**Hand-over after the visit: suitcase record player**

The customer sells gifts and home goods. Their buyers own a few records, no hi-fi and little space. They want a suitcase record player: open it, play a record through its own speakers, shut it and carry it away.

- **Volume and price:** 50,000 a year. It is a cheap product, and price decides the order.
- **Look:** a small travel case, red at launch. Other colours must follow without new moulds.
- **Size shut, with all fittings:** at most 400 x 320 x 135 mm, for the shop's shelf.
- **Mass:** at most 2.8 kg.
- **Carrying:** the handle must take 75 N. People set the case down on its back, so nothing there may scratch a floor.
- **Lid:** must stand open by itself.
- **Records:** 175, 250 and 302 mm, with the standard 7.24 mm hole, at 33 1/3, 45 and 78 rpm within 2%. A 302 mm record must turn clear of everything, and go on and off with the arm parked. We need a place to keep an adapter for 38.1 mm holes.
- **Care of records:** at most 6 gf on the stylus. The user must be able to lower and raise it without touching the arm, with at least 5 mm of lift.
- **Stopping:** the motor stops by itself in the run-out, 50 to 60 mm from the centre. Some old 78s run further in, so the stop must switch off and the arm must reach 50 mm.
- **Sound:** two channels, at least 1 W each. The speakers must not make the pickup howl.
- **Connections:** the customer's 5 V, 2 A adapter (5.5 x 2.1 mm plug), USB-A stick, 3.5 mm headphones, 3.5 mm line in, two phono sockets out.
- **Use:** dry rooms, by careless hands. Levers must take 10 N against the end of their travel.

**Design reasoning**

**1. Let the record be larger than the case**

A 302 mm record needs 151 mm round the spindle. A case that covers it would be 302 + 2 x 9.5 = 321 mm deep before handle and hinges, over the 320 allowed. So the record overhangs an open case of 352 x 254 mm. The spindle stands 62 mm left of centre. The record passes the front by about 30 mm and the left side by 37 mm, and at the back it runs into the open lid. The right side stays free for arm and controls.

The platter is 193 mm across. Three rubber pads at radius 77.5 carry even a 175 mm record.

**2. Stack the height from the arm down**

The deck lies level with the base's rim. The raised cue lever is the tallest thing, 41.5 mm above the deck as it passes upright. The lid's lining is at 42.5. Below the deck there are 57.5 mm to the floor, enough for speakers 42 mm high and a motor 25 mm long. Feet, base and lid add up to 4 + 68 + 48 = 120 mm.

**3. A wooden box in a changeable skin**

A moulded case would need large tools, and would look moulded. Routed MDF in 0.5 mm leatherette changes colour with the sheet. Walls are 9 mm, top and bottom 4 mm. Walls of 12 mm round the same room would add about 1,220 x 114 x 3 mm³, or 0.3 kg, and pass 2.8 kg. Tongues and rebates locate the glued walls. Pine posts in the corners carry the deck's screws.

**4. Three speeds from one belt track**

A stepped pulley needs three 4 mm tracks, 12 mm without flanges, and a fork to shift the belt. The platter's drum is 11.3 mm high. I use one track and a governed motor with three speeds.

- Ratio: (135 + 0.5) / (3.6 + 0.5) = 33.0.
- Motor speeds of 1,110, 1,500 and 2,600 rpm give 33.6, 45.4 and 78.7 rpm. Trimmers, reached through the bottom, correct the rest.
- The 418 mm belt runs on a path of about 440 mm, so it is stretched 5%. The brass pulley is crowned to centre it.
- The platter's hub is 21.5 mm long and turns with 0.07 mm of play on a fixed steel spindle, on a PTFE washer. A clip holds it when the case is carried.

**5. The arm's own weight is the stylus force**

A counterweight would add parts and an adjustment that the user can get wrong. A light arm needs none: I estimate 5.2 gf. The tube decides this. In aluminium, 6.35 x 0.4 mm and 128 mm long, it weighs 2.6 g and gives 2.6 x 76 / 185 = 1.1 gf at the stylus. In steel it would give 3.1 gf, and the total would pass 6.

The ABS housing tilts on a cross pin in an acetal post, and the post turns in the chassis. The parked tube lies in a rest under a snap hook.

**6. Lift near the pivot, sink slowly**

A shelf pushes up under the arm about 20 mm from its pivot, while the stylus is 185 mm away. The cam lifts the shelf 3.5 x (cos 12° - cos 58°) = 1.57 mm. After a 0.4 mm gap that gives (1.57 - 0.4) x 185 / 20 = 11 mm at the stylus, or about 9 with play taken up. The cam stops 12° past its centre, so the arm stays up. Turned back, it only releases the rod. A spring draws the rod down through stiff silicone grease, in about a second by estimate.

The lever is steel. With 10 N at its end it bends over the slot's edge: 10 x 34.1 = 341 N·mm, or 129 N/mm² in 3 mm wire.

**7. The arm is the switch**

Parked, a lever under the post holds the motor's contact open. Swung in, it lets go and the motor starts. At radius 53.7 a setting screw on the same lever opens a second contact. The auto stop switch bridges that one, and the arm then runs on to its stop at 45.4.

**8. Keep the speakers out of the pickup**

Speakers and pickup share one box. The moulded chassis carries spindle, motor and arm as one unit, and floats in the deck on three pairs of lipped rubber bushings. The motor hangs in two grommets of its own.

A bridged amplifier on 5 V can give at most 5² / (2 x 4) = 3.1 W into 4 ohm.

**9. Hinges, latch and handle**

The lid opens to 99°, where its weight holds it against cheeks on the hinge leaves. A separate stay would be kinder to the screws, but costs more parts. Two rubber buffers on the lid and the two rear feet, all standing out 14 mm, keep the hinges off the floor. A sprung catch locks the lid.

With the lid open, the weight of 24.8 N acts about 51 mm behind the middle. Round feet under the base would end at 99 mm, and a push of 24.8 x (99 - 51) / 325 = 3.7 N at the lid's top would tip the case. So the rear feet are rubber angles that go round the bottom edge and reach back to 141 mm, as far as the buffers. That takes 24.8 x (141 - 51) / 325 = 6.9 N.

I design the handle for 75 N. Taken as a beam on its pins, it sees 37.5 x 54.5 = 2,044 N·mm, about 14 N/mm² in the cored middle. Four M3 bolts go through the front wall to washers and nuts.

**Making it at 50,000 a year**

- **Walls, panels, deck:** routed MDF. Stock thicknesses, round inside corners.
- **Posts, battens:** sawn pine strip.
- **Covers:** cut on a steel-rule die and folded round the box.
- **Chassis, platter, most arm parts, knob:** moulded ABS. Draft, ribs, cored bosses; the platter's bore is reamed.
- **Arm post, cue cam, arm lock:** moulded acetal, for sliding.
- **Handle, its plates, latch, keeper:** die-cast zinc, chromed. Draft and cored walls.
- **Hinge leaves, guards, grilles, cue retainer:** pressed steel, one thickness each.
- **Spindle, cue rod, lever, arm pin:** cold-headed steel.
- **Pulley:** turned brass. **Arm tube:** sawn from drawn tube.
- **Record pads, bushings, rear feet:** moulded rubber. **Lining:** formed felt. **Springs:** coiled stainless wire. **Circuit boards:** etched and machine-placed.
- **Bought:** motor, belt, cartridge, speakers, switches, sockets, volume control, grommets, buffers, front feet, screws, rivets, clip.

**Order of assembly**

1. Glue the base and its posts, wrap it, and fit guards and feet.
2. Fit grilles, keeper, handle, speakers and rear panel.
3. Press the spindle into the chassis. Add grommets, motor, cue parts, arm with its rest, switch board and trip lever.
4. Fit the washer. Stretch the belt round the drum and a peg on the platter's underside, then put the platter on; a turn of the platter, and a finger through the chassis's window, lay the belt on the pulley. Fit the clip.
5. Hang the chassis in the deck's bushings, then add main board and knob.
6. Connect the leads. Plug series and pin counts differ, so only the two speakers can change places.
7. Screw the deck to the posts. Fit the hinges, then the finished lid.

**Check against the brief**

- **Size:** met. 358 x 282 x 121 mm over guard screws, hanging handle and buffers, where 400 x 320 x 135 are allowed.
- **Mass:** 2.53 kg by calculation, 0.27 under the limit. The amplifier, USB decoder and plugs on the circuit boards are not in that sum, so a sample must be weighed.
- **Handle, 75 N:** the grip is met, at 14 N/mm² where die-cast zinc bears about 50 in fatigue; its plates, the front wall and the glue joints to be tested.
- **Standing on its back:** met. Buffers and rear feet reach 14 mm, hinge cheeks under 12.
- **Lid stands open:** met. But the hinges are its only stop, and I estimate that a push of 6.9 N at the lid's top tips the case. They are not meant for a hard push with the base held. Before release the case and its hinge screws must be tested with a careless push on the lid. To stand more, rear feet and buffers must reach further back, where 320 - 282 = 38 mm are left; the customer must be asked what push to expect.
- **302 mm record turns clear:** met. At its height nothing stands nearer than 152 mm.
- **Record on and off with the arm parked:** missed for a level record. The arm's housing stands 147 mm from the spindle, some 10 mm higher, so the record is tucked in at a tilt. The tube, at 148 mm, is in the way too. Before release spindle and arm must stand at least 8 mm further apart, 147 + 8 = 155 mm, which leaves 4 mm for a hand that has not yet found the spindle. The case must grow to hold the longer arm, and the arm's length, stylus force and stop be worked out again.
- **Speeds:** within 1% by calculation, then trimmed; steadiness to be tested.
- **7.24 mm hole:** met, the spindle is 7.1 mm.
- **Adapter:** met, a 40 mm well.
- **Stylus force:** 5.2 gf estimated, to be tested.
- **Lift:** about 9 mm estimated, to be tested.
- **Auto stop and reach:** the radii are met, 53.7 mm within 50 to 60 and 45.4 inside 50. The groove must also push the contact's 0.1 N plunger, which takes 0.1 x 28 / 185 = 0.015 N at the stylus; to be tested.
- **1 W a channel, no howl:** to be tested.
- **Connections:** a socket for each. The circuits behind them, USB decoder included, are not in the program and are to be tested.
- **10 N on levers:** the cue lever's rod is met, at 129 N/mm² where its 23MnB4 steel yields above 250 even unhardened; its plastic bearings, the other controls, and a knock on the arm's finger lift, to be tested.
- **Dry rooms:** met, standard MDF is made for them.
- **Colours:** met by the cover.
- **Price:** not costed, though it decides the order. Parts, tools and labour must be priced, and the customer asked for a target.

Also to be tested: wear of the platter's ABS hub, the motor's grommets, and the snap hook's return. Some mouldings have sharp inside corners, which may crack in a drop; they must be rounded before the moulds are cut. The longer arm and these radii are still to be worked out: the model has the arm too close to the spindle, and the sharp corners.

design.py (build123d, millimetres) builds the pieces and their assembly, and ends with product, the parts list, where each made piece names the folder of its shop programs. Part 1 of 2:

FILE: design.py
"""Suitcase record player: three speeds, belt drive, two speakers, 5 V."""
from math import acos, asin, cos, degrees, hypot, radians, sin, tan

from build123d import *


# Case: MDF boxes wrapped in leatherette
LENGTH, WIDTH, WALL, PANEL, SKIN = 351, 253, 9, 4, 0.5
BASE_H, FOOT_H = 67, 4
LID_H = 47
CORNER_R, EDGE_R, RIM_R = 10, 6, 1
TONGUE, REBATE, PLAY, TURN_IN, CORNER_CUT, WING_FROM, EAR_R, SLIT = 4, 3, 0.1, 5, 10, 12, 9.7, 0.3
IN_L, IN_W = LENGTH - 2 * WALL, WIDTH - 2 * WALL
FACE_X, FACE_Y, RIM = LENGTH / 2 + SKIN, WIDTH / 2 + SKIN, FOOT_H + BASE_H + 2 * SKIN
DECK_T, DECK_SCREW_X, DECK_SCREW_Y = 6, 159, 104
POST_X, POST_Y, POST_H, POST_PILOT = IN_L - 2 * DECK_SCREW_X, 22, BASE_H + SKIN - PANEL - DECK_T, 16
POST_SCREW = (0, DECK_SCREW_Y - (IN_W - POST_Y) / 2)
FOOT_X, FOOT_Y = 140, 92
BUFFER_X, BUFFER_Y, BUFFER_D, BUFFER_H, BUFFER_FLOOR = 138, 16, 20, 14, 2  # the shut case stands on these, clear of its hinges
REAR_TOE = 15  # the rear feet go this far under the case
LINING_T, LINING_DROP = 1, 1.5
PILOT, SMALL_PILOT, CLEAR, SMALL_CLEAR = 2, 1.6, 3.2, 2.4
GRILLE_X, GRILLE_Y, GRILLE_L, GRILLE_H, GRILLE_R, GRILLE_T, GRILLE_SEAT, GRILLE_PLAY = 115.5, 34, 71, 47, 6, 0.46, 0.5, 0.4
MESH_D, MESH_PITCH, MESH_COUNT = 1.5, 2.6, (25, 19)
SOUND_L, SOUND_H, SPEAKER_SCREW_X, SPEAKER_SCREW_Y = 62, 36, 30, 17
PORT_L, PORT_H, PORT_R, PORT_DEPTH, PORT_T, PORT_SCREW, PORT_PITCH = 72, 26, 6, 5, 1.6, 43, 16

# Fittings
GUARD_T, GUARD_REACH, GUARD_H, GUARD_TIP, GUARD_SCREW, GUARD_SCREW_H = 0.61, 23, 27, 6, 17.5, 21
LID_OPEN, HINGE_X, HINGE_L, KNUCKLE, HINGE_BORE = 99, 101.5, 44, 12, 2.7
LEAF_T, LEAF_H, CURL, HINGE_SCREW_X, HINGE_SCREW_Y, CHEEK_FROM, CHEEK_REACH, CHEEK_R = 1.21, 26, 285, 13, 13, 7, 9, 1
LATCH_W, LATCH_SCREW_X, KEEPER_SCREW_Y, LATCH_SCREW_Y, KEEPER_T, KEEPER_TOP = 28, 10.7, 11, 7.5, 1.6, 1.3
CATCH_W, CATCH_PIN_Y, CATCH_PIN_Z, CATCH_BACK, CATCH_SPRING_Y, CATCH_SPRING_L, LATCH_FLOOR = 12, 18, 4, 2.2, 7.5, 5.5, 1
CATCH_SPRING, RIVET_HOLE, EAR_HOLE = (0.5, 4.4, CATCH_SPRING_L), 2.1, 3.1
FLOOR_END, KEEPER_H, KEEPER_ROOM, KEEPER_SLOT, BARB_Y, BARB = 5, 7.3, 6, 4.2, -3.4, 1.5
FLOOR_R = hypot(CATCH_PIN_Y - FLOOR_END, CATCH_PIN_Z - LATCH_FLOOR)
CATCH_SWING = degrees(asin((CATCH_PIN_Z - LATCH_FLOOR) / FLOOR_R) - asin((CATCH_PIN_Z - CATCH_BACK) / FLOOR_R))
HANDLE_X, HANDLE_DROP, HANDLE_OUT, PLATE_SCREW, PLATE_T, EAR_GAP, EAR_T = 54.5, 15, 9.5, 17.5, 3, 15, 1.5
HANDLE_SWING = [-6.8, 192.5]
BOW = [(HANDLE_X, 0, 5.5), (54.5, -12, 5), (52.5, -25, 4.5), (46.5, -37.5, 4.3), (37.5, -46, 4.5), (27, -49.5, 5), (14, -48.5, 6.5), (0, -47.5, 7)]

# Mechanism: heights count from the top of the deck
SPINDLE, SPINDLE_D, SPINDLE_TOP, SPINDLE_TIP = (-62, -6.5), 7.1, 32, 3  # for the 7.24 mm record hole of IEC 60098
SHANK_D, SHANK_L, CLIP_D, CLIP_Z, CLIP_W = 5.55, 12, 6, 14.5, 0.9
HUB_Z, HUB_BORE, CUP_D, THRUST_T = -8, 7.17, 14, 0.5  # the platter's long hub stands in a cup of the tray
PLATTER_R, PLATTER_Z, PLATTER_EDGE, PAD_R, PAD_H, PAD_ANGLE, GROOVE_ANGLE = 96.5, 17, 2.5, 77.5, 1.2, 79, 27.5
DRUM_D, PULLEY_D, BELT_T, BELT_W, BELT_Z, MOTOR_R, MOTOR_SCREW, MOTOR_SHAFT = 135, 3.6, 0.5, 4, 8, 82, 12.5, 2
PULLEY_OUT, PULLEY_HUB, PULLEY_EDGE, PULLEY_LIP, CROWN_R, PULLEY_FILLET = 6, 9, BELT_W / 2 + 0.8, 0.7, 35, 0.5
PULLEY_DRILL, PULLEY_GRIP, PULLEY_POINT, GRUB_D, GRUB_Z = 1.85, 5, 6.2, 1.6, 2.5 - PULLEY_HUB
GROMMET_NECK, GROMMET_BORE, GROMMET_T, SQUEEZE = 6, 3.5, 1.8, 0.2
BELT_PEG_R, BELT_PEG_Z, WINDOW, WINDOW_D = 90, 6.5, (76, -35), 22  # the belt waits on the peg, and a finger frees it through the window
SHELL, TOP_Z, LOW_Z, SKIRT_Z, TOWER_R, TOWER_Z = 2, 7, 5, 1, 18, 19
CHASSIS_OUTLINE = [(-30, -39.5), (113.5, -39.5), (113.5, 106), (-4, 106), (-30, 80)]
TRAY_ANGLE, TRAY_Z, TRAY_OUTLINE = 22.5, -4, [(-72.5, 30), (-72.5, -30), (85, -54), (102, -54), (102, 54), (85, 54)]
RIB_T, RIB_H, RIB_V, CROSS_RIBS, MOTOR_Z = 1.4, 9, 19.5, [(-36, 70), (0, 81), (50, 96)], TRAY_Z - GROMMET_T
HOOD_OUTLINE, HOOD_R = [(-70, 24), (-92, 9), (-92, -9), (-70, -24)], 83.5
OPENING = [(-143, -4), (-118, -65.5), (42, -25.5), (42, -10), (68, -10), (81, -36), (111.5, -36), (111.5, 76),
           (96, 90), (68, 90), (55, 102.5), (31, 102.5), (19, 89), (15, 72), (-5, 79)]
MOUNTS = [(SPINDLE[0] - HOOD_R * cos(radians(TRAY_ANGLE)), SPINDLE[1] - HOOD_R * sin(radians(TRAY_ANGLE))), (8, 90), (56, -24)]
MOUNT_HOLE, MOUNT_BOSS, MOUNT_GAP, LIP_R = 8.5, 6, LOW_Z - SHELL, 7
WELL, WELL_R = (43, 79), 20
PIVOT, ARM_Z, TUBE_D, TUBE_WALL, TUBE_FROM, TUBE_L, SOCKET = (89.5, 78), 31, 6.35, 0.4, 12, 128, 10
SWING, TILT, HEAD_ANGLE, HEAD_AT, HEAD_TOP, SLEEVE_R, SLEEVE_END, WING_Z = 46.5, 10, 20, (8, -30.5), 4.5, 4.5, 26, -2
TUBE_BORE, WIRE_BORE, POST_HOLE, PIN_D, PIN_L, ARM_PIN_HOLE = TUBE_D + 0.06, 4, 2.1, 2, 19, 1.99
POST_D, POST_END, TRIP_Z, TRIP_ANGLE, TRIP_R, PARK_R, PLUNGER_TRAVEL, PLUNGER_DROP = 8, -6, -11.5, 10, 28, 35, 3, 3.6
TRIP_AT, SETTING_TIP = 43.1, 3.5  # the setting screw meets its plunger at this swing, and the motor stops at groove radius 53.7
LUG_W, STOP_D, STOP_R, END_PLAY = 6, 4.5, 11.5, 0.15
REST, REST_T, REST_SEAT, LOCK_Z, LOCK_T, LOCK_OPEN = (PIVOT[0], -44), 5, 8, 23, 3.5, 55
PEG_D, PEG_R, HEEL_W, STUD_D, LOCK_GAP, HOOK_R, HOOK_WRAP, HOOK_ROOT = 2.6, 5.3, 3, 4, 0.1, 5.2, 50, (4.2, 8)
CUE_R, CUE_Z, CUE_X, CUE_L, CUE_DOWN, CUE_UP, LEVER_D = 12, 1.5, 107.5, 40, 58, 12, 3
LOBE_R, THROW, CUE_BEARINGS, RETAINER_T, GUIDE_Z, ROD_D, ROD_FOOT, ROD_L = 1.5, 3.5, (74, 103.3), 0.76, 11, 3, 1.2, 19.2
CAM_D, CAM_SLOT, CAM_SEAT, SHELF_GAP, ROD_TIP = 5, 5.3, CUE_Z - 2.52, 0.4, 2.4
ROD_PLAY, GREASE_D, GREASE_W, GREASE_ZS = 0.1, 2.6, 0.6, (8, 10.5)  # 500,000 cSt silicone in the rod's grooves lets the arm sink in a second
CUE_Y, ROD_Z = PIVOT[1] - CUE_R, CUE_Z + LOBE_R + THROW * cos(radians(CUE_DOWN))
CUE_SPRING = (0.3, 4.8, GUIDE_Z - ROD_Z - ROD_FOOT)  # wire, outside, fitted length
RETAINER_SCREWS, RETAINER_NOTCH = [(x, CUE_Y - 7) for x in CUE_BEARINGS], (CUE_X - PIVOT[0] - 3.5, -3.5)
SHELF_R, SHELF_Z = 20.4, TOWER_Z + 1  # clears a 302 mm record, IEC 60098
SHELF_PEG, WIRE_HOLE = (-11, -7), (-12, 4)

# Controls and boards
BUTTONS, LAMPS = [(149.5, 62.5 - 18.75 * k) for k in range(3)], [(145, -8.8), (145, -16.6)]
USB, KNOB, PHONES = (139, 30), (145, -45), (145, -74.5)
KNOB_R, KNOB_H, KNOB_GAP, KNOB_SEAT, KNOB_FLOOR = 12.3, 17, 1.2, 8.8, 14.8
SPEED, SPEED_TRAVEL, AUTO, AUTO_TRAVEL = (105.5, 2.5), 6, (105.5, -24), 3.5
BOARD_T, BOARD_HOLE, MAIN_X, MAIN_SIDES, MAIN_ENDS = 1.6, 2.7, 141, (113, 163), (-94, 86)
BATTEN_L, BATTEN_W, BATTEN_T, BATTEN_YS, BATTEN_HOLE, BATTEN_SEAT, RELIEF = 42, 14, 10, (-87, 7, 79), 14, 1, 3.2
SEATS, SEAT_L, SEAT_W, BOARD_GAP = [(MAIN_X, y) for y in BATTEN_YS], BATTEN_L + 2 * PLAY, BATTEN_W + 2 * PLAY, BATTEN_T - BATTEN_SEAT
RELIEFS = [(x + s * (SEAT_L - RELIEF) / 2, y) for x, y in SEATS for s in (-1, 1)]
MAIN_SCREWS = [(MAIN_X + s * BATTEN_HOLE, y) for y in BATTEN_YS for s in (-1, 1)]
MAIN_Z = -DECK_T - BOARD_GAP
SWITCH_OUTLINE, SWITCH_SCREWS, SWITCH_Z = [(84, -33), (110, -33), (110, 67), (58, 67), (58, 50), (72, 20), (72, -10)], [(94, -12), (104, 36)], -4
PH, XH = 2, 2.5  # pitches of the JST plugs; by series and pin count, only the two speakers' leads can change places
MAIN_PLUGS = {"supply": (117.5, -33, XH), "line": (117, 50, PH), "pickup": (117, 20, PH), "drive": (117, -21, PH), "left": (117.5, -58, XH), "right": (117.5, -72, XH)}
TRIMMERS, TRIMMER_HOLE = [(89, 6 + 8 * k) for k in range(3)], 4.8  # a screwdriver sets the speeds through the bottom
SWITCH_PLUGS = {"drive": (90, -24, PH), "motor": (78, 8, PH)}

CUT = Mode.SUBTRACT
ORIGIN = [(0, 0)]
PAIR = (-1, 1)
STANDING = (Align.CENTER, Align.CENTER, Align.MIN)
UPRIGHT = Rot(90, 0, 0)
WALLS = {"front": Pos(0, -IN_W / 2) * UPRIGHT, "back": Pos(0, IN_W / 2) * Rot(0, 0, 180) * UPRIGHT,
         "right": Pos(IN_L / 2, 0) * Rot(0, 0, 90) * UPRIGHT, "left": Pos(-IN_L / 2, 0) * Rot(0, 0, -90) * UPRIGHT}
TRAY = Pos(*SPINDLE) * Rot(0, 0, TRAY_ANGLE)
NOSE = Pos(*HEAD_AT) * Rot(0, 0, -90 - HEAD_ANGLE)
DETECTORS = [Pos(*PIVOT) * Rot(0, 0, TRIP_ANGLE) * Pos(7, -PARK_R) * Rot(0, 0, 180), Pos(*PIVOT) * Rot(0, 0, TRIP_ANGLE - TRIP_AT) * Pos(-7.5 - SETTING_TIP, -TRIP_R)]
SETTING = Pos(0, -TRIP_R, SWITCH_Z - BOARD_T - PLUNGER_DROP) * Rot(0, 90, 0)
GRILLES = [(s * GRILLE_X, GRILLE_Y) for s in PAIR]
SPEAKER_HOLES = [(a * SPEAKER_SCREW_X, b * SPEAKER_SCREW_Y) for a in PAIR for b in PAIR]
SPEAKER_SCREWS = [(x + u, y + v) for x, y in GRILLES for u, v in SPEAKER_HOLES]
DECK_SCREWS = [(a * DECK_SCREW_X, b * DECK_SCREW_Y) for a in PAIR for b in PAIR]
DECK_HOLES = [(DECK_SCREWS, CLEAR), (LAMPS, 3.5), (BUTTONS, 4.5), ([KNOB], 8), ([PHONES], 7.5), (MOUNTS, MOUNT_HOLE)]
SOCKETS = [((k - 1.5) * PORT_PITCH, 0) for k in range(4)]


def wall_holes(height, side):
    """Screw holes of a wall as (x, y, diameter); y counts from its closed edge."""
    rim, base = height + SKIN, height == BASE_H
    holes = [(s * ((FACE_X if side in ("front", "back") else FACE_Y) - GUARD_SCREW), GUARD_SCREW_H - SKIN, PILOT) for s in PAIR]
    if side == "front":
        holes += [(s * LATCH_SCREW_X, rim - (KEEPER_SCREW_Y if base else LATCH_SCREW_Y), SMALL_PILOT) for s in PAIR]
        holes += [(a * HANDLE_X + b * PLATE_SCREW, rim - HANDLE_DROP, CLEAR) for a in PAIR for b in PAIR if base]
    if side == "back":
        holes += [(a * HINGE_X + b * HINGE_SCREW_X, rim - HINGE_SCREW_Y, PILOT) for a in PAIR for b in PAIR]
        holes += [(s * PORT_SCREW, GRILLE_Y, PILOT) for s in PAIR if base] + [(s * BUFFER_X, BUFFER_Y, PILOT) for s in PAIR]
    return holes


def boss(places, d, z0, z1, draft=0, mode=Mode.ADD):
    """Round bosses or holes, d across at z0 and narrowing by the draft toward z1."""
    height = abs(z1 - z0)
    with Locations([Pos(x, y, z0) * Rot(180 * (z1 < z0), 0, 0) for x, y in places]):
        if draft:
            Cone(d / 2, d / 2 - height * tan(radians(draft)), height, align=STANDING, mode=mode)
        else:
            Cylinder(d / 2, height, align=STANDING, mode=mode)


def block(places, length, width, z0, z1, r=0, draft=0, mode=Mode.ADD, frame=Location()):
    """Rectangular pads or pockets, to size at z0 and narrowing by the draft toward z1."""
    with BuildPart(mode=Mode.PRIVATE) as pad:
        with BuildSketch():
            RectangleRounded(length, width, r) if r else Rectangle(length, width)
        extrude(amount=abs(z1 - z0), taper=draft)
    add([frame * Pos(x, y, z0) * Rot(180 * (z1 < z0), 0, 0) * pad.part for x, y in places], mode=mode)


def prism(plane, points, start, end, mode=Mode.ADD):
    """A polygon on a plane, extruded from start to end along its normal."""
    with BuildSketch(plane.offset(start)) as section:
        Polygon(*points)
    extrude(section.sketch, end - start, dir=plane.z_dir, mode=mode)


def turned(*points):
    """A half section (radius, z) revolved about z."""
    with BuildSketch(Plane.XZ) as section:
        Polygon(*points)
    revolve(section.sketch, Axis.Z)


def cross_hole(d, y, z, length=60, mode=CUT):
    with Locations((0, y, z)):
        Cylinder(d / 2, length, rotation=(0, 90, 0), mode=mode)


# ---- Case

def make_wall(height, side):
    """z = 0 is the inner face. Front and back are grooved for the tongues of the sides."""
    long = side in ("front", "back")
    half = LENGTH / 2 if long else IN_W / 2 + REBATE - PLAY
    with BuildPart() as wall:
        with BuildSketch(Plane.YZ) as section:
            Rectangle(height, WALL, align=Align.MIN)
            fillet(section.vertices().group_by(Axis.X)[-1], RIM_R)
            fillet(section.vertices().group_by(Axis.X)[0].sort_by(Axis.Y)[-1], EDGE_R)
            Rectangle(PANEL, REBATE, align=Align.MIN, mode=CUT)
        extrude(amount=half, both=True)
        for s in PAIR:
            prism(Plane.XY, [(s * (half - CORNER_CUT), 0), (s * half, 0), (s * half, CORNER_CUT)], 0, WALL, CUT)
            if long:
                block([(s * (IN_L + TONGUE + PLAY) / 2, height / 2)], TONGUE + PLAY, height, 0, REBATE, mode=CUT)
            else:
                block([(s * (IN_W + REBATE) / 2, height / 2)], REBATE, height, TONGUE, WALL, mode=CUT)
        if long:
            with BuildSketch(Plane.XZ) as plan:
                with Locations((0, WALL - 2 * CORNER_R)):
                    RectangleRounded(LENGTH, 4 * CORNER_R, CORNER_R)
            extrude(amount=-height, mode=Mode.INTERSECT)
        for x, y, d in wall_holes(height, side):
            boss([(x, y)], d, 0, WALL, mode=CUT)
        if (height, side) == (BASE_H, "front"):
            block(GRILLES, GRILLE_L, GRILLE_H, WALL - GRILLE_SEAT, WALL, GRILLE_R, mode=CUT)
            block(GRILLES, SOUND_L, SOUND_H, 0, WALL, SOUND_H / 2 - 1, mode=CUT)
            boss(SPEAKER_SCREWS, SMALL_PILOT, 0, WALL, mode=CUT)
        if (height, side) == (BASE_H, "back"):
            block([(0, GRILLE_Y)], PORT_L, PORT_H, 0, WALL, PORT_R, mode=CUT)
    return wall.part


def make_base_front():
    return make_wall(BASE_H, "front")


def make_base_back():
    return make_wall(BASE_H, "back")


def make_base_side():
    return make_wall(BASE_H, "right")


def make_lid_front():
    return make_wall(LID_H, "front")


def make_lid_back():
    return make_wall(LID_H, "back")


def make_lid_side():
    return make_wall(LID_H, "right")


def make_panel():
    with BuildPart() as panel:
        block(ORIGIN, IN_L + 2 * (REBATE - PLAY), IN_W + 2 * (REBATE - PLAY), 0, PANEL, EDGE_R)
    return panel.part


def make_base_panel():
    with BuildPart() as panel:
        add(make_panel())
        boss(TRIMMERS, TRIMMER_HOLE, 0, PANEL, mode=CUT)
    return panel.part


def make_corner_post():
    with BuildPart() as post:
        block(ORIGIN, POST_X, POST_Y, 0, POST_H)
        boss([POST_SCREW], PILOT, POST_H, POST_H - POST_PILOT, mode=CUT)
    return post.part


def make_cover(height):
    """One sheet: up the four walls, over the rim and down inside. The long flaps wrap the corners; the guards hide their feet."""
    flat_x, flat_y = LENGTH / 2 - CORNER_R, WIDTH / 2 - CORNER_R
    with BuildPart() as cover:
        for plane, half, reach in ((Plane.YZ, WIDTH / 2, flat_x), (Plane.XZ, LENGTH / 2, flat_y)):
            with BuildSketch(plane):
                with BuildLine():
                    inner, outer = [FilletPolyline((0, -t), (half + t, -t), (half + t, height + t), (half - WALL - t, height + t), (half - WALL - t, height - TURN_IN),
                                                   radius=[EDGE_R + t, RIM_R + t, RIM_R + t]) for t in (0, SKIN)]
                    Line((0, 0), (0, -SKIN))
                    Line((half - WALL, height - TURN_IN), (half - WALL - SKIN, height - TURN_IN))
                make_face()
                mirror(about=Plane.YZ)
            extrude(amount=reach, both=True)
        with BuildSketch(Plane.XY.offset(WING_FROM)):
            RectangleRounded(2 * FACE_X, 2 * FACE_Y, CORNER_R + SKIN)
            RectangleRounded(LENGTH, WIDTH, CORNER_R, mode=CUT)
            Rectangle(2 * FACE_X, 2 * (flat_y + PLAY), mode=CUT)
            Rectangle(2 * flat_x, 2 * FACE_Y, mode=CUT)
        extrude(amount=height - WING_FROM)
        block([(s * (flat_x + SLIT / 2), 0) for s in PAIR], SLIT, 2 * FACE_Y, height - RIM_R, height, mode=CUT)
        with BuildSketch(Plane.XY.offset(height)):  # ears over the rim's corners
            RectangleRounded(2 * (flat_x + EAR_R), 2 * (flat_y + EAR_R), EAR_R)
            Rectangle(2 * (flat_x + SLIT), 2 * FACE_Y, mode=CUT)
            Rectangle(2 * FACE_X, 2 * (flat_y + PLAY), mode=CUT)
            with GridLocations(2 * flat_x + SLIT, WIDTH - WALL, 2, 2):
                Rectangle(SLIT, WALL - 2 * RIM_R)
        extrude(amount=SKIN)
        if height == BASE_H:
            boss(TRIMMERS, TRIMMER_HOLE, 0, -SKIN, mode=CUT)
        for side, frame in WALLS.items():
            with BuildSketch(Plane(frame).offset(WALL)):
                with Locations([hole[:2] for hole in wall_holes(height, side)]):
                    Circle(CLEAR / 2)
                if (height, side) == (BASE_H, "front"):
                    with Locations(GRILLES):
                        RectangleRounded(GRILLE_L, GRILLE_H, GRILLE_R)
                if (height, side) == (BASE_H, "back"):
                    with Locations((0, GRILLE_Y)):
                        RectangleRounded(PORT_L, PORT_H, PORT_R)
            extrude(amount=SKIN, mode=CUT)
    return cover.part


def make_base_cover():
    return make_cover(BASE_H)


def make_lid_cover():
    return make_cover(LID_H)

def lining_form(inset, extra=0):
    with BuildPart() as form:
        block(ORIGIN, IN_L - 2 * (SKIN + inset), IN_W - 2 * (SKIN + inset), inset, LID_H - PANEL - LINING_DROP + extra, 2.5 - inset)
        fillet(form.edges().group_by(Axis.Z)[0], 2.4 - inset)
    return form.part


def make_lining():
    with BuildPart() as lining:
        add(lining_form(0))
        add(lining_form(LINING_T), mode=CUT)
    return lining.part

def make_deck():
    with BuildPart() as deck:
        block(ORIGIN, IN_L - 2 * SKIN - 0.8, IN_W - 2 * SKIN - 0.8, 0, -DECK_T)
        with BuildSketch() as opening:
            Polygon(*OPENING)
            fillet(opening.vertices(), 5)
        extrude(amount=-DECK_T, mode=CUT)
        for places, d in DECK_HOLES:
            boss(places, d, 0, -DECK_T, mode=CUT)
        block([USB], 6.6, 14.4, 0, -DECK_T, 2, mode=CUT)
        with BuildSketch(Plane.XY.offset(-DECK_T)):  # seats that locate the battens
            with Locations(SEATS):
                Rectangle(SEAT_L, SEAT_W)
            with Locations(RELIEFS):
                SlotCenterToCenter(SEAT_W, RELIEF, rotation=90)
        extrude(amount=BATTEN_SEAT, mode=CUT)
    return deck.part


def make_batten():
    with BuildPart() as batten:
        block(ORIGIN, BATTEN_L, BATTEN_W, 0, BATTEN_T)
        boss([(s * BATTEN_HOLE, 0) for s in PAIR], SMALL_PILOT, 0, BATTEN_T, mode=CUT)
    return batten.part


def mesh_holes():
    columns, rows = MESH_COUNT
    return [((i - (columns - 1 - j % 2) / 2) * MESH_PITCH, (j - (rows - 1) / 2) * MESH_PITCH * sin(radians(60))) for j in range(rows) for i in range(columns - j % 2)]


def make_grille():
    with BuildPart() as grille:
        with BuildSketch(mode=Mode.PRIVATE) as outline:
            RectangleRounded(GRILLE_L - GRILLE_PLAY, GRILLE_H - GRILLE_PLAY, GRILLE_R)
        holes = [Wire.make_circle(MESH_D / 2, Plane((x, y, 0))) for x, y in mesh_holes()]
        extrude(Face(outline.wire(), holes), GRILLE_T, dir=(0, 0, 1), clean=False)
    return grille.part


def make_rear_panel():
    with BuildPart() as panel:
        block(ORIGIN, 2 * PORT_SCREW + 10, PORT_H + 8, 0, PORT_T, 4)
        block(ORIGIN, PORT_L - 1, PORT_H - 1, 0, -PORT_DEPTH, PORT_R, 2)
        block(ORIGIN, PORT_L - 1 - 2 * PORT_T, PORT_H - 1 - 2 * PORT_T, PORT_T, PORT_T - PORT_DEPTH, PORT_R - PORT_T, 2, CUT)
        boss([(s * PORT_SCREW, 0) for s in PAIR], CLEAR, 0, PORT_T, mode=CUT)
        boss(SOCKETS[:1], 8.2, 0, -PORT_DEPTH, mode=CUT)
        boss(SOCKETS[1:], 6.2, 0, -PORT_DEPTH, mode=CUT)
    return panel.part


# ---- Fittings: z points out of the wall

def guard_form(t):
    """The covered corner of the case at the origin, grown by t."""
    with BuildPart() as form:
        block([(50, 50)], 100 + 2 * t, 100 + 2 * t, -t, 50, CORNER_R + SKIN + t)
        fillet(form.edges().group_by(Axis.Z)[0], EDGE_R + SKIN + t)
    return form.part


def make_guard():
    with BuildPart() as guard:
        add(guard_form(GUARD_T))
        add(guard_form(0), mode=CUT)
        for plane, reach in ((Plane.XY, GUARD_REACH), (Plane.XZ, GUARD_H), (Plane.YZ, GUARD_H)):
            with BuildSketch(plane):
                RectangleRounded(2 * GUARD_REACH, 2 * reach, GUARD_TIP)
            extrude(amount=2 * GUARD_H, both=True, mode=Mode.INTERSECT)
        for plane in (Plane.XZ, Plane.YZ):
            with Locations(plane * Pos(GUARD_SCREW, GUARD_SCREW_H)):
                Cylinder(CLEAR / 2, 4, mode=CUT)
    return guard.part


def make_rear_foot():
    """Foot and buffer in one: it goes round the bottom edge, and carries the case upright or on its back."""
    low, top, half = -BUFFER_Y - SKIN - FOOT_H, BUFFER_D / 2, BUFFER_D / 2
    under = low + FOOT_H
    with BuildPart() as foot:
        prism(Plane.YZ, [(low, -REAR_TOE), (under, -REAR_TOE), (under, -3), (under + 3, 0), (top, 0), (top, BUFFER_H), (low, BUFFER_H)], -half, half)
        boss(ORIGIN, 3, 0, BUFFER_FLOOR, mode=CUT)
        boss(ORIGIN, 8, BUFFER_FLOOR, BUFFER_H, mode=CUT)
    return foot.part


def leaf(width, knuckles):
    """A hinge leaf that hangs from the pin along x, with knuckles (from, to) curled outward."""
    r, out = HINGE_BORE / 2, HINGE_BORE / 2 + LEAF_T
    with BuildPart() as part:
        block([(0, -(LEAF_H + out + 0.5) / 2)], width, LEAF_H - out - 0.5, -out, -r)
        for a, b in knuckles:
            block([((a + b) / 2, -out)], b - a, 2 * out, -out, -r)
            with BuildSketch(Plane.XZ):
                with Locations(((a + b) / 2, -(r + out) / 2)):
                    Rectangle(b - a, LEAF_T)
            revolve(axis=Axis.X, revolution_arc=CURL)
        boss([(s * HINGE_SCREW_X, -HINGE_SCREW_Y) for s in PAIR], CLEAR, 0, -out, mode=CUT)
    return part.part


BASE_KNUCKLES = [(-HINGE_L / 2, KNUCKLE - HINGE_L / 2), (HINGE_L / 2 - KNUCKLE, HINGE_L / 2)]
LID_KNUCKLES = [(KNUCKLE - HINGE_L / 2 + 0.2, HINGE_L / 2 - KNUCKLE - 0.2)]
LID_LEAF_W, CHEEK_ROOT = HINGE_L + 6, LEAF_T - HINGE_BORE / 2
STOP_EDGE = [(s * cos(radians(LID_OPEN)) + HINGE_BORE / 2 * sin(radians(LID_OPEN)), s * sin(radians(LID_OPEN)) - HINGE_BORE / 2 * cos(radians(LID_OPEN))) for s in (4, CHEEK_REACH)]
CHEEK = [(-LEAF_H, CHEEK_ROOT), (-CHEEK_FROM, CHEEK_ROOT), (-CHEEK_FROM, 2), *STOP_EDGE, (-CHEEK_FROM, CHEEK_REACH), (-LEAF_H, 4)]


def cheek():
    with BuildSketch(mode=Mode.PRIVATE) as outline:
        Polygon(*CHEEK)
        fillet(outline.vertices().filter_by_position(Axis.Y, 3, CHEEK_REACH + 1), CHEEK_R)
    return outline.sketch


def make_base_leaf():
    """The open lid's leaf lands on its two cheeks."""
    with BuildPart() as part:
        with BuildSketch(Plane.XZ.offset(CHEEK_FROM)):
            with Locations((HINGE_L / 2, CHEEK_ROOT)):
                Circle(2 * LEAF_T)
                Circle(LEAF_T, mode=CUT)
                Rectangle(4, 4, align=(Align.MIN, Align.MAX), mode=Mode.INTERSECT)
        extrude(amount=LEAF_H - CHEEK_FROM)
        extrude(Plane.YZ.offset(HINGE_L / 2 + LEAF_T) * cheek(), LEAF_T, dir=(1, 0, 0))
        mirror(about=Plane.YZ)
        add(leaf(HINGE_L, BASE_KNUCKLES))
    return part.part


def make_lid_leaf():
    return leaf(LID_LEAF_W, LID_KNUCKLES)


def make_keeper():
    """y = 0 is the rim. The catch's barb goes through the slot and hooks under the top of the box."""
    with BuildPart() as keeper:
        with BuildSketch() as plate:
            with Locations((0, -KEEPER_TOP)):
                Rectangle(LATCH_W, LATCH_W, align=(Align.CENTER, Align.MAX))
            fillet(plate.vertices().group_by(Axis.Y)[0], 4)
        extrude(amount=KEEPER_T)
        block([(0, -KEEPER_TOP - 1.5)], LATCH_W, 3, KEEPER_T, 3)
        block([(0, -KEEPER_TOP - 12.5)], 13, 25, KEEPER_T, KEEPER_H, draft=2)
        prism(Plane.YZ, [(-12, KEEPER_H), (-27, KEEPER_H), (-27, KEEPER_T + 0.5)], -7, 7, CUT)
        with BuildPart(mode=CUT):
            block([(0, -KEEPER_TOP - 10)], 10, 17, 0, KEEPER_ROOM, draft=2)
            prism(Plane.YZ, [(-12, KEEPER_ROOM), (-27, KEEPER_ROOM), (-27, 0.8)], -7, 7, CUT)
        block([(0, -KEEPER_TOP)], 8, 6, 0, KEEPER_SLOT, draft=2, mode=CUT)  # the slot is open at the back
        boss([(s * LATCH_SCREW_X, -KEEPER_SCREW_Y) for s in PAIR], SMALL_CLEAR, 0, KEEPER_T, mode=CUT)
    return keeper.part


def make_latch_body():
    with BuildPart() as body:
        block([(0, 12)], LATCH_W, 22, 0, 6, 2, 2)
        fillet(body.edges().group_by(Axis.Z)[-1], 1.6)
        with BuildSketch(Plane.XZ):  # domed shoulders
            with Locations((0, 1.5)):
                Ellipse(LATCH_W / 2 + 0.3, 5.6)
                Rectangle(LATCH_W + 1, 2, align=(Align.CENTER, Align.MAX))
        extrude(amount=-30, mode=Mode.INTERSECT)
        block([(0, 12)], CATCH_W + 0.4, 30, LATCH_FLOOR, 7, draft=-1.5, mode=CUT)
        block(ORIGIN, CATCH_W + 0.4, 2 * FLOOR_END, 0, LATCH_FLOOR, mode=CUT)  # the pressed catch lands on this edge
        block([(s * 14, 24) for s in PAIR], 10, 21, LATCH_FLOOR, 7, draft=-1.5, mode=CUT)
        screws = [(s * LATCH_SCREW_X, LATCH_SCREW_Y) for s in PAIR]
        boss(screws, 4.6, KEEPER_T, 7, -2, CUT)
        boss(screws, SMALL_CLEAR, 0, KEEPER_T, mode=CUT)
        cross_hole(RIVET_HOLE, CATCH_PIN_Y, CATCH_PIN_Z)
    return body.part


def make_catch():
    """A rocker: a thumb on the ribbed pad swings the barb back, and the spring returns it until the tail meets the floor."""
    with BuildPart() as catch:
        prism(Plane.YZ, [(0.5, CATCH_BACK), (20.5, CATCH_BACK), (21.5, LATCH_FLOOR), (23, LATCH_FLOOR), (22.8, 4), (20, 6.4), (14, 6.4), (12, 8), (0.8, 8)], -7, 7)
        for y in (2.5, 5, 7.5, 10):
            block([(0, y)], CATCH_W - 2.5, 1.2, 8, 8.5, draft=20)
        block([(0, 12)], CATCH_W, 30, LATCH_FLOOR, 9, draft=1.5, mode=Mode.INTERSECT)
        neck, crest, tip = KEEPER_SLOT - 0.2, KEEPER_SLOT + BARB, BARB_Y - 4
        prism(Plane.YZ, [(1, CATCH_BACK), (1, neck), (BARB_Y, neck), (BARB_Y, crest), (BARB_Y - 0.5, crest), (tip, neck - 0.5), (tip, neck - 0.9), (0.5, CATCH_BACK)], -3, 3)
        boss([(0, CATCH_SPRING_Y)], 5.2, CATCH_BACK, LATCH_FLOOR + CATCH_SPRING_L, 3, CUT)
        cross_hole(RIVET_HOLE, CATCH_PIN_Y, CATCH_PIN_Z)
    return catch.part


def make_handle_plate():
    with BuildPart() as plate:
        with BuildSketch():
            Ellipse(23, 11)
        extrude(amount=PLATE_T)
        fillet(plate.edges().group_by(Axis.Z)[-1], 2.2)
        block(ORIGIN, EAR_GAP, 12, 0, PLATE_T, mode=CUT)
        with BuildSketch(Plane.YZ.offset(EAR_GAP / 2)):
            with Locations((0, HANDLE_OUT)):
                Circle(3.5)
            Polygon((-6, PLATE_T), (6, PLATE_T), (3.3, HANDLE_OUT + 1.2), (-3.3, HANDLE_OUT + 1.2))
        extrude(amount=EAR_T + 0.2)
        for side, x in ((-1, EAR_GAP / 2), (1, EAR_GAP / 2 + EAR_T + 0.12)):  # draft on the ear
            prism(Plane.XZ, [(x, PLATE_T), (x + side, PLATE_T), (x + side, 14), (x - side * 0.2, 14)], -7, 7, CUT)
        mirror(about=Plane.YZ)
        cross_hole(EAR_HOLE, 0, HANDLE_OUT)
        boss([(s * PLATE_SCREW, 0) for s in PAIR], CLEAR, 0, PLATE_T, mode=CUT)
    return plate.part


def bow(thin, half_depth, back=0):
    """A loft of ellipses along the handle's centre line; one that is set back runs out at its ends."""
    rows = BOW + [(-x, y, w) for x, y, w in BOW[-2::-1]]
    sections = []
    for k, (x, y, w) in enumerate(rows):
        z = -back * (2 if y == 0 else 1)
        before, after = rows[max(k - 1, 0)], rows[min(k + 1, len(rows) - 1)]
        way = Vector(after[0] - before[0], after[1] - before[1], 0)
        sections.append(Wire([Edge.make_ellipse(w - thin, half_depth, Plane((x, y, z), x_dir=way.cross(Vector(0, 0, 1)), z_dir=way))]))
    return Solid.make_loft(sections)


def make_handle():
    with BuildPart() as handle:
        add(bow(0, 4.4))
        end = [(0, EAR_GAP / 2 - 0.25), (1.8, EAR_GAP / 2 - 0.25), (4, 6.4), (4.8, 5.6)]
        eye = make_round(*end, *[(r, -z) for r, z in end[::-1]])
        add([Pos(s * HANDLE_X, 0) * Rot(0, 90, 0) * eye for s in PAIR])
        cross_hole(CLEAR, 0, 0, 4 * HANDLE_X)
        add(bow(2.5, 7, 6), mode=CUT)  # cored from behind
    return handle.part


# ---- Drive

def chassis_body(inset):
    """The chassis's raised shape; an inset one is the room under it."""
    floor = SKIRT_Z if inset == 0 else SKIRT_Z - 20
    with BuildPart() as body:
        with BuildSketch(Plane.XY.offset(SKIRT_Z)) as plan:
            Polygon(*CHASSIS_OUTLINE)
            with Locations((REST[0], REST[1] + 1)):
                Circle(11.5)
            with Locations(SPINDLE):
                Circle(PLATTER_R + 2, mode=CUT)
            fillet(plan.vertices().group_by(Axis.X)[-1], 3)
            if inset:
                offset(amount=-inset, kind=Kind.INTERSECTION)
        extrude(plan.sketch, TOP_Z - SKIRT_Z - inset, taper=2)
        if inset:
            extrude(plan.sketch, floor - SKIRT_Z)
        for step, x in ((0.5, 98 + inset), (-31, 120)):
            prism(Plane.YZ, [(step + inset / 3, TOP_Z - inset), (step - 3.5 + inset / 3, LOW_Z - inset), (-60, LOW_Z - inset), (-60, TOP_Z)], 0, x, CUT)
        block([(PIVOT[0], 43)], 14 - 2 * inset, 50 - 2 * inset, TOP_Z - inset, 9 - inset, 6.5 - inset, 3)
        block([(PIVOT[0], 55)], 13.6 - 2 * inset, 26 - 2 * inset, 9 - inset, 11 - inset, 0, 3)
        boss([PIVOT], 2 * (TOWER_R - inset), TOP_Z - inset, TOWER_Z - inset, 2)
    return body.part


def make_tray():
    """The chassis's floor under the platter, about the spindle; x points to the motor."""
    end, rib_z, far = TRAY_OUTLINE[0][0], TRAY_Z - RIB_H, PLATTER_R + 1
    with BuildPart() as tray:
        prism(Plane.XY, TRAY_OUTLINE, TRAY_Z, SKIRT_Z)
        boss(ORIGIN, 2 * (PLATTER_R + 2 + SHELL), SKIRT_Z, TRAY_Z, 2, Mode.INTERSECT)
        boss(ORIGIN, 2 * (PLATTER_R + 2), SKIRT_Z, TRAY_Z + SHELL, 2, CUT)
        floor = tray.faces().sort_by(Axis.Z)[0]
        extrude(floor, RIB_H, taper=0.5)
        extrude(offset(floor, -RIB_T, kind=Kind.INTERSECTION, mode=Mode.PRIVATE), RIB_H, dir=(0, 0, -1), taper=-0.5, mode=CUT)
        block([((far + end + 0.5) / 2, s * RIB_V) for s in PAIR], far - end - 0.5, RIB_T, TRAY_Z, rib_z, draft=0.5)
        block([((CROSS_RIBS[0][0] + CROSS_RIBS[-1][0]) / 2, 0)], CROSS_RIBS[-1][0] - CROSS_RIBS[0][0], RIB_T, TRAY_Z, rib_z, draft=0.5)
        for x, length in CROSS_RIBS:
            block([(x, 0)], RIB_T, length, TRAY_Z, rib_z, draft=0.5)
        block([(far, 0)], 12, 24, rib_z, TRAY_Z, draft=1, mode=CUT)  # the motor hangs clear of the end wall
        with BuildPart():  # a hood reaches over the deck to the first mount
            prism(Plane.XZ, [(end, TRAY_Z + SHELL), (end + SHELL + 0.2, TRAY_Z + SHELL), (end + SHELL, LOW_Z), (-PLATTER_R, LOW_Z), (-PLATTER_R, MOUNT_GAP), (end - 0.2, MOUNT_GAP)], -30, 30)
            with BuildSketch(Plane.XY.offset(TRAY_Z + SHELL)):
                Polygon(*HOOD_OUTLINE)
            extrude(amount=10, taper=1, mode=Mode.INTERSECT)
        boss(ORIGIN, CUP_D + 2 * SHELL, TRAY_Z, HUB_Z - SHELL, 2)
        boss(ORIGIN, 10.5, HUB_Z - SHELL, HUB_Z - SHANK_L, 2)
        boss(ORIGIN, CUP_D, TRAY_Z + SHELL, HUB_Z, 2, CUT)
        boss(ORIGIN, SHANK_D - 0.04, HUB_Z, HUB_Z - SHANK_L, mode=CUT)
        for places, d in (([(MOTOR_R, 0)], PULLEY_OUT + 3), ([(MOTOR_R, s * MOTOR_SCREW) for s in PAIR], GROMMET_NECK), ([WINDOW], WINDOW_D)):
            boss(places, d, TRAY_Z, TRAY_Z + SHELL, mode=CUT)
    return tray.part

def make_chassis():
    rod, mount_end, tray = [(PIVOT[0], CUE_Y)], -DECK_T - MOUNT_GAP, TRAY * make_tray()
    with BuildPart() as chassis:
        add(chassis_body(0))
        add(chassis_body(SHELL), mode=CUT)
        add(tray)
        boss(MOUNTS[:1], MOUNT_BOSS, mount_end, MOUNT_GAP, -0.6)
        with BuildPart():  # bosses and ribs under the plate
            boss([PIVOT], POST_D + 3.2, POST_END, TOWER_Z, -0.5)
            boss(rod, 6.2, GUIDE_Z, TOWER_Z, -1)
            boss(MOUNTS[1:2], 2 * LIP_R + 0.4, MOUNT_GAP, TOP_Z, -1)
            boss(MOUNTS[1:2], 2 * LIP_R - 2.6, MOUNT_GAP, TOP_Z, 1, CUT)
            boss(MOUNTS[1:], MOUNT_BOSS, mount_end, TOP_Z, -0.6)
            boss(SWITCH_SCREWS, 4.6, SWITCH_Z, TOP_Z, -1)
            boss(RETAINER_SCREWS, 4.6, CAM_SEAT, TOWER_Z, -1)
            block([(x, CUE_Y - 0.5) for x in CUE_BEARINGS], 1.6, 12, CAM_SEAT, TOWER_Z, draft=-0.6)
            add(chassis_body(SHELL / 2), mode=Mode.INTERSECT)
        for x in CUE_BEARINGS:
            block([(x, CUE_Y)], 4, CAM_SLOT, CAM_SEAT, CUE_Z, mode=CUT)
            with Locations((x, CUE_Y, CUE_Z)):
                Cylinder(CAM_SLOT / 2, 4, rotation=(0, 90, 0), mode=CUT)
        # the well and peg that store a 45 rpm adapter
        boss([WELL], 2 * (WELL_R + SHELL), TOP_Z - 1, -SHELL, 2)
        boss([WELL], 2 * WELL_R, TOP_Z, 0, 2, CUT)
        boss([WELL], 7, 0, 6, 2)
        boss([WELL], 3.6, -SHELL, 4.2, 2, CUT)
        # the arm's bearing, its two stops, and the seat of the rest
        boss([PIVOT], POST_D + 0.25, TOWER_Z, POST_END, 0.5, CUT)
        stop = degrees(asin((LUG_W + STOP_D) / 2 / STOP_R))
        boss([(PIVOT[0] + STOP_R * sin(radians(a)), PIVOT[1] + STOP_R * cos(radians(a))) for a in (-stop, SWING + stop)], STOP_D, TOWER_Z, TOWER_Z + 2.5)
        boss([REST], 16, LOW_Z, LOW_Z + 1.5, 30)
        boss([REST], 11, LOW_Z + 1.5, REST_SEAT, 20)
        block([REST], REST_T + 0.1, REST_T + 0.1, REST_SEAT, LOW_Z - SHELL, mode=CUT)
        # the ends of the cue lever's slot are its stops
        front = (TOP_Z - CUE_Z) * tan(radians(CUE_DOWN)) + LEVER_D / 2 / cos(radians(CUE_DOWN))
        back = (TOP_Z - CUE_Z) * tan(radians(CUE_UP)) + LEVER_D / 2 / cos(radians(CUE_UP))
        block([(CUE_X, CUE_Y + (back - front) / 2)], LEVER_D + 0.5, front + back, TOP_Z, TOP_Z - SHELL, mode=CUT)
        for place, travel in ((SPEED, SPEED_TRAVEL), (AUTO, AUTO_TRAVEL)):
            block([place], 5.2, travel + 5.2, TOP_Z, TOP_Z - SHELL, mode=CUT)
        block([(SPEED[0] + 0.5, -8)], 12, 44, TOP_Z, TOP_Z - 0.3, 1, mode=CUT)
        boss(rod, ROD_D + ROD_PLAY, TOWER_Z, GUIDE_Z, mode=CUT)
        boss([(PIVOT[0] + x, PIVOT[1] + y) for x, y in (SHELF_PEG, WIRE_HOLE)], 2.8, TOWER_Z, TOWER_Z - SHELL, mode=CUT)
        boss(MOUNTS, 2.4, mount_end, MOUNT_GAP - 0.5, 0.5, CUT)
        boss(SWITCH_SCREWS, 1.8, SWITCH_Z, LOW_Z - SHELL, 0.5, CUT)
        boss(RETAINER_SCREWS, 1.8, CAM_SEAT, TOP_Z - 1.4, 0.5, CUT)
    return chassis.part


SHANK_END = HUB_Z - SHANK_L

SHANK = [(0, SHANK_END), (SHANK_D / 2 - 0.4, SHANK_END), (SHANK_D / 2, SHANK_END + 1), (SHANK_D / 2, HUB_Z), (SPINDLE_D / 2, HUB_Z)]


def make_spindle():  # it stands still, knurled into the chassis; the greased platter turns on it
    with BuildPart() as spindle:
        turned(*SHANK, (SPINDLE_D / 2, SPINDLE_TOP), (0, SPINDLE_TOP))
        fillet(spindle.edges().group_by(Axis.Z)[-1], SPINDLE_TIP)
        add(Pos(0, 0, CLIP_Z) * make_ring(CLIP_D, 2 * SPINDLE_D, CLIP_W), mode=CUT)
    return spindle.part


def pad_places():
    return [(PAD_R * cos(radians(PAD_ANGLE + 120 * k)), PAD_R * sin(radians(PAD_ANGLE + 120 * k))) for k in range(3)]


def make_platter():
    z, bore, drum, foot = PLATTER_Z, HUB_BORE / 2, DRUM_D / 2, HUB_Z + THRUST_T
    face = [(bore, z - 3), (12, z - 3), (13.5, z - 1), (22.3, z - 1), (22.8, z - 1.6), (38.5, z - 1.6), (41, z), (57.4, z), (57.7, z - 0.6), (58.4, z - 0.6), (58.7, z),
            (82.5, z), (83.5, z - 1.2), (85.5, z - 1.2), (87, z), (94, z), (94.3, z - 0.6), (95.3, z - 0.6), (PLATTER_R - 0.4, z - 1.6), (PLATTER_R, PLATTER_EDGE)]
    under = [(PLATTER_R - 1.8, PLATTER_EDGE), (94, z - 2.2), (88, z - 2.2), (86.5, z - 3.2), (82.5, z - 3.2), (81.5, z - 2.2), (drum + 0.1, z - 2.2), (drum - 0.05, 3.5), (drum - 1.4, 3.5),
             (drum - 1.7, z - 2.2), (42, z - 2.2), (39.5, z - 3.6), (15, z - 3.6), (13, z - 5), (bore + 2, z - 5), (bore + 1.75, foot), (bore, foot)]
    with BuildPart() as platter:
        turned(*face, *under)
        for k in range(4):
            block([(35.5, 0)], 61.5, 1.4, z - 3.3, z - 8, draft=1, frame=Rot(0, 0, 90 * k))
            block([(53, 0)], 26.5, 1.4, z - 3.3, z - 2, frame=Rot(0, 0, 90 * k))
        for k in range(8):
            block([(72.5, 0)], 19, 1.2, z, z - 0.6, mode=CUT, frame=Rot(0, 0, GROOVE_ANGLE + 45 * k))
        boss(pad_places(), 4, z, z - 4, mode=CUT)
        boss([(0, -BELT_PEG_R)], 2.6, z - 2, BELT_PEG_Z, 1)
    return platter.part


def make_pad():
    with BuildPart() as pad:
        turned((0, -4.2), (1.7, -4.2), (2.4, -2.7), (2.15, -2.2), (2.15, 0), (4.5, 0), (4.5, PAD_H - 0.4), (4.1, PAD_H), (1.2, PAD_H), (1.1, -1.5), (0, -1.5))
    return pad.part


def make_bushing():
    """Its thin flared lip is the spring that the mechanism floats on."""
    bore, neck, top = MOUNT_BOSS / 2 + 0.2, MOUNT_HOLE / 2, MOUNT_GAP + SQUEEZE
    return make_round((bore, -DECK_T / 2), (neck, -DECK_T / 2), (neck, 0), (5.5, 0), (LIP_R, top - 0.5), (LIP_R, top), (LIP_R - 1.1, top), (4.6, 1), (bore, 1))


def make_pulley():
    """The belt centres itself on the crown. The motor's shaft goes to the end of the reamed bore, and a set screw holds it."""
    out, top, seat = PULLEY_OUT / 2, PULLEY_EDGE + PULLEY_LIP, PULLEY_GRIP - PULLEY_HUB
    bore, drill, point = MOTOR_SHAFT / 2, PULLEY_DRILL / 2, PULLEY_POINT - PULLEY_HUB
    with BuildPart() as pulley:
        with BuildSketch(Plane.XZ, mode=Mode.PRIVATE) as groove:
            Rectangle(PULLEY_OUT, 2 * PULLEY_EDGE, align=(Align.MIN, Align.CENTER))
            with Locations((PULLEY_D / 2 - CROWN_R, 0)):
                Circle(CROWN_R, mode=CUT)
            fillet(groove.vertices().sort_by(Axis.X)[:2], PULLEY_FILLET)
        turned((bore, -PULLEY_HUB), (out - 0.2, -PULLEY_HUB), (out, 0.2 - PULLEY_HUB), (out, top), (0, top), (0, point),
               (drill, point - drill * tan(radians(31))), (drill, seat), (bore, seat))
        revolve(groove.sketch, Axis.Z, mode=CUT)
        with Locations((out / 2, 0, GRUB_Z)):
            Cylinder(GRUB_D / 2, out, rotation=(0, 90, 0), mode=CUT)
    return pulley.part


def make_belt():
    lean = acos((DRUM_D - PULLEY_D) / 2 / MOTOR_R)
    with BuildPart() as belt:
        with BuildSketch():
            for t, mode in ((BELT_T, Mode.ADD), (0, CUT)):
                big, small = DRUM_D / 2 + t, PULLEY_D / 2 + t
                ends = [[(x + r * cos(lean), s * r * sin(lean)) for s in PAIR] for x, r in ((0, big), (MOTOR_R, small))]
                with BuildLine():
                    ThreePointArc(ends[0][0], (-big, 0), ends[0][1])
                    ThreePointArc(ends[1][0], (MOTOR_R + small, 0), ends[1][1])
                    Line(ends[0][0], ends[1][0])
                    Line(ends[0][1], ends[1][1])
                make_face(mode=mode)
        extrude(amount=BELT_W / 2, both=True)
    return belt.part


# ---- Tonearm

def post_end(grow, z0, z1, mode, turn=0):
    """The flatted end of the post, or its socket."""
    with BuildSketch(Plane.XY.offset(z0).rotated((0, 0, turn))) as end:
        Circle(3 + grow)
        with Locations((0, 2.3 + grow)):
            Rectangle(8, 2, align=(Align.CENTER, Align.MIN), mode=CUT)
    extrude(end.sketch, z1 - z0, mode=mode)


def make_arm_post():
    lug = ARM_Z - SLEEVE_R * cos(radians(TILT)) - 15 * sin(radians(TILT))
    with BuildPart() as post:
        block(ORIGIN, 15, 10, TOWER_Z, ARM_Z + 4, 3, 1)
        block([(0, 9.5)], LUG_W, 11, TOWER_Z, lug, draft=1)
        boss(ORIGIN, POST_D, TOWER_Z, POST_END - END_PLAY, 0.5)
        post_end(0, TRIP_Z + 0.2, POST_END, Mode.ADD)
        block(ORIGIN, 10.5, 6, ARM_Z + 4, TOWER_Z + 2, 1.5, 1, CUT)
        boss(ORIGIN, 4, TOWER_Z + 2, 0, 1, CUT)
        boss(ORIGIN, 1.8, TRIP_Z + 0.2, -2, 0.5, CUT)
        cross_hole(POST_HOLE, 0, ARM_Z)
    return post.part


def make_trip_lever():
    with BuildPart() as lever:
        boss(ORIGIN, 10.5, TRIP_Z, POST_END - END_PLAY, 2)
        block([(0, -(PARK_R + 2) / 2)], 3, PARK_R + 2, TRIP_Z, TRIP_Z + 3.4, draft=0.5)
        block([(0, -TRIP_R)], 4.4, 5, TRIP_Z, TRIP_Z + 4.7, draft=1)
        with Locations(SETTING):
            Cylinder(0.85, 6, mode=CUT)
        post_end(0.05, TRIP_Z, POST_END, CUT, -TRIP_ANGLE)
    return lever.part


def make_arm_housing():
    """The origin is the cross pin's middle."""
    with BuildPart() as housing:
        block([(0, 2.5)], 19, 25, WING_Z, 8.5, 1.5, 1.5)
        block([(0, 2.5)], 19, 25, WING_Z, -SLEEVE_R, 1.5, 1.5)
        block([(-15, -1.5)], 14, 26, WING_Z, 7.5, 1.5, 1.5)
        fillet(housing.edges().group_by(Axis.Z)[-1], 1)
        with BuildSketch(Plane.XZ.offset(9)):
            Circle(SLEEVE_R)
            side = [(SLEEVE_R - 0.1, -SLEEVE_R), (SLEEVE_R + 0.1, WING_Z), (SLEEVE_R - 0.01, 0.2)]
            Polygon(*side, *[(-x, z) for x, z in side[::-1]])
        extrude(amount=SLEEVE_END - 9)
        block([(0, 2.5)], 15.6, 21.6, -SLEEVE_R, 6.8, 0, 1.5, CUT)
        block([(-15, -1.5)], 10.6, 22.6, WING_Z, 5.8, 0, 1.5, CUT)
        with Locations(Plane.XZ.offset(TUBE_FROM)):
            Cylinder(TUBE_BORE / 2, 20, align=STANDING, mode=CUT)
            Cylinder(WIRE_BORE / 2, 10, mode=CUT)
        cross_hole(ARM_PIN_HOLE, 0, 0, 22)
    return housing.part


PIN = [(0, -PIN_L), (PIN_D / 2 - 0.2, -PIN_L), (PIN_D / 2, 0.4 - PIN_L), (PIN_D / 2, 0), (1.6, 0), (1.6, 0.4), (1.3, 0.7), (0, 0.7)]


def make_arm_pin():  # knurled under the head
    return make_round(*PIN)


def make_arm_tube():
    with BuildPart() as tube:
        boss(ORIGIN, TUBE_D, 0, TUBE_L)
        boss(ORIGIN, TUBE_D - 2 * TUBE_WALL, 0, TUBE_L, mode=CUT)
    return tube.part


def headshell_body(inset):
    """The shell hangs 6 below its top, and its nose slopes down; an inset one is the room in it."""
    nose = [(NOSE * Pos(u, v)).position for u, v in ((1, 5.4), (27, 5.4), (27, -5.4), (1, -5.4))]
    outline = [(-4.5, 0), (4.5, 0), (5.5, -13), (15, -17), (16.5, -22), *[(p.X, p.Y) for p in nose], (-6, -27)]
    with BuildPart() as body:
        with BuildSketch(Plane.XY.offset(inset - HEAD_TOP)):
            Polygon(*[(x, -y) for x, y in outline])
            if inset:
                offset(amount=-inset, kind=Kind.INTERSECTION)
        extrude(amount=6, taper=-1 if inset else 1)
        prism(Plane(Rot(180, 0, 0) * NOSE * Rot(90, 0, 0)), [(6.5, HEAD_TOP - inset), (29, HEAD_TOP - inset), (29, 0.5 - inset)], -6, 6, CUT)
    return Rot(180, 0, 0) * body.part


def make_headshell():
    """The origin is the mouth of the tube's socket."""
    with BuildPart() as shell:
        add(headshell_body(0))
        add(headshell_body(1.2), mode=CUT)
        prism(Plane.XY, [(13, -17), (15, -17), (18.5, -24), (21, -42), (21, -44.5), (18.5, -47.5), (15.5, -32), (12.4, -31.5)], HEAD_TOP - 2, HEAD_TOP)  # finger lift
        with BuildSketch(Plane.XZ):
            Circle(SLEEVE_R - 0.2)
            Polygon((-4.45, HEAD_TOP - 1), (4.45, HEAD_TOP - 1), (4.29, -0.2), (-4.29, -0.2))
        extrude(amount=SOCKET + 1.2)
        with Locations(Plane.XZ):
            Cylinder(TUBE_BORE / 2, 2 * SOCKET, mode=CUT)
            Cylinder(WIRE_BORE / 2, 2 * SOCKET + 4, mode=CUT)
        prism(Plane(NOSE * Rot(90, 0, 0)), [(10, 3.5), (10, HEAD_TOP), (28, HEAD_TOP), (28, 0.3)], -0.6, 0.6, CUT)
        boss([HEAD_AT], 4.6, HEAD_TOP - 1, -1.5, 1)
        boss([HEAD_AT], 1.8, -1.5, HEAD_TOP - 1, 0.5, CUT)
    return shell.part
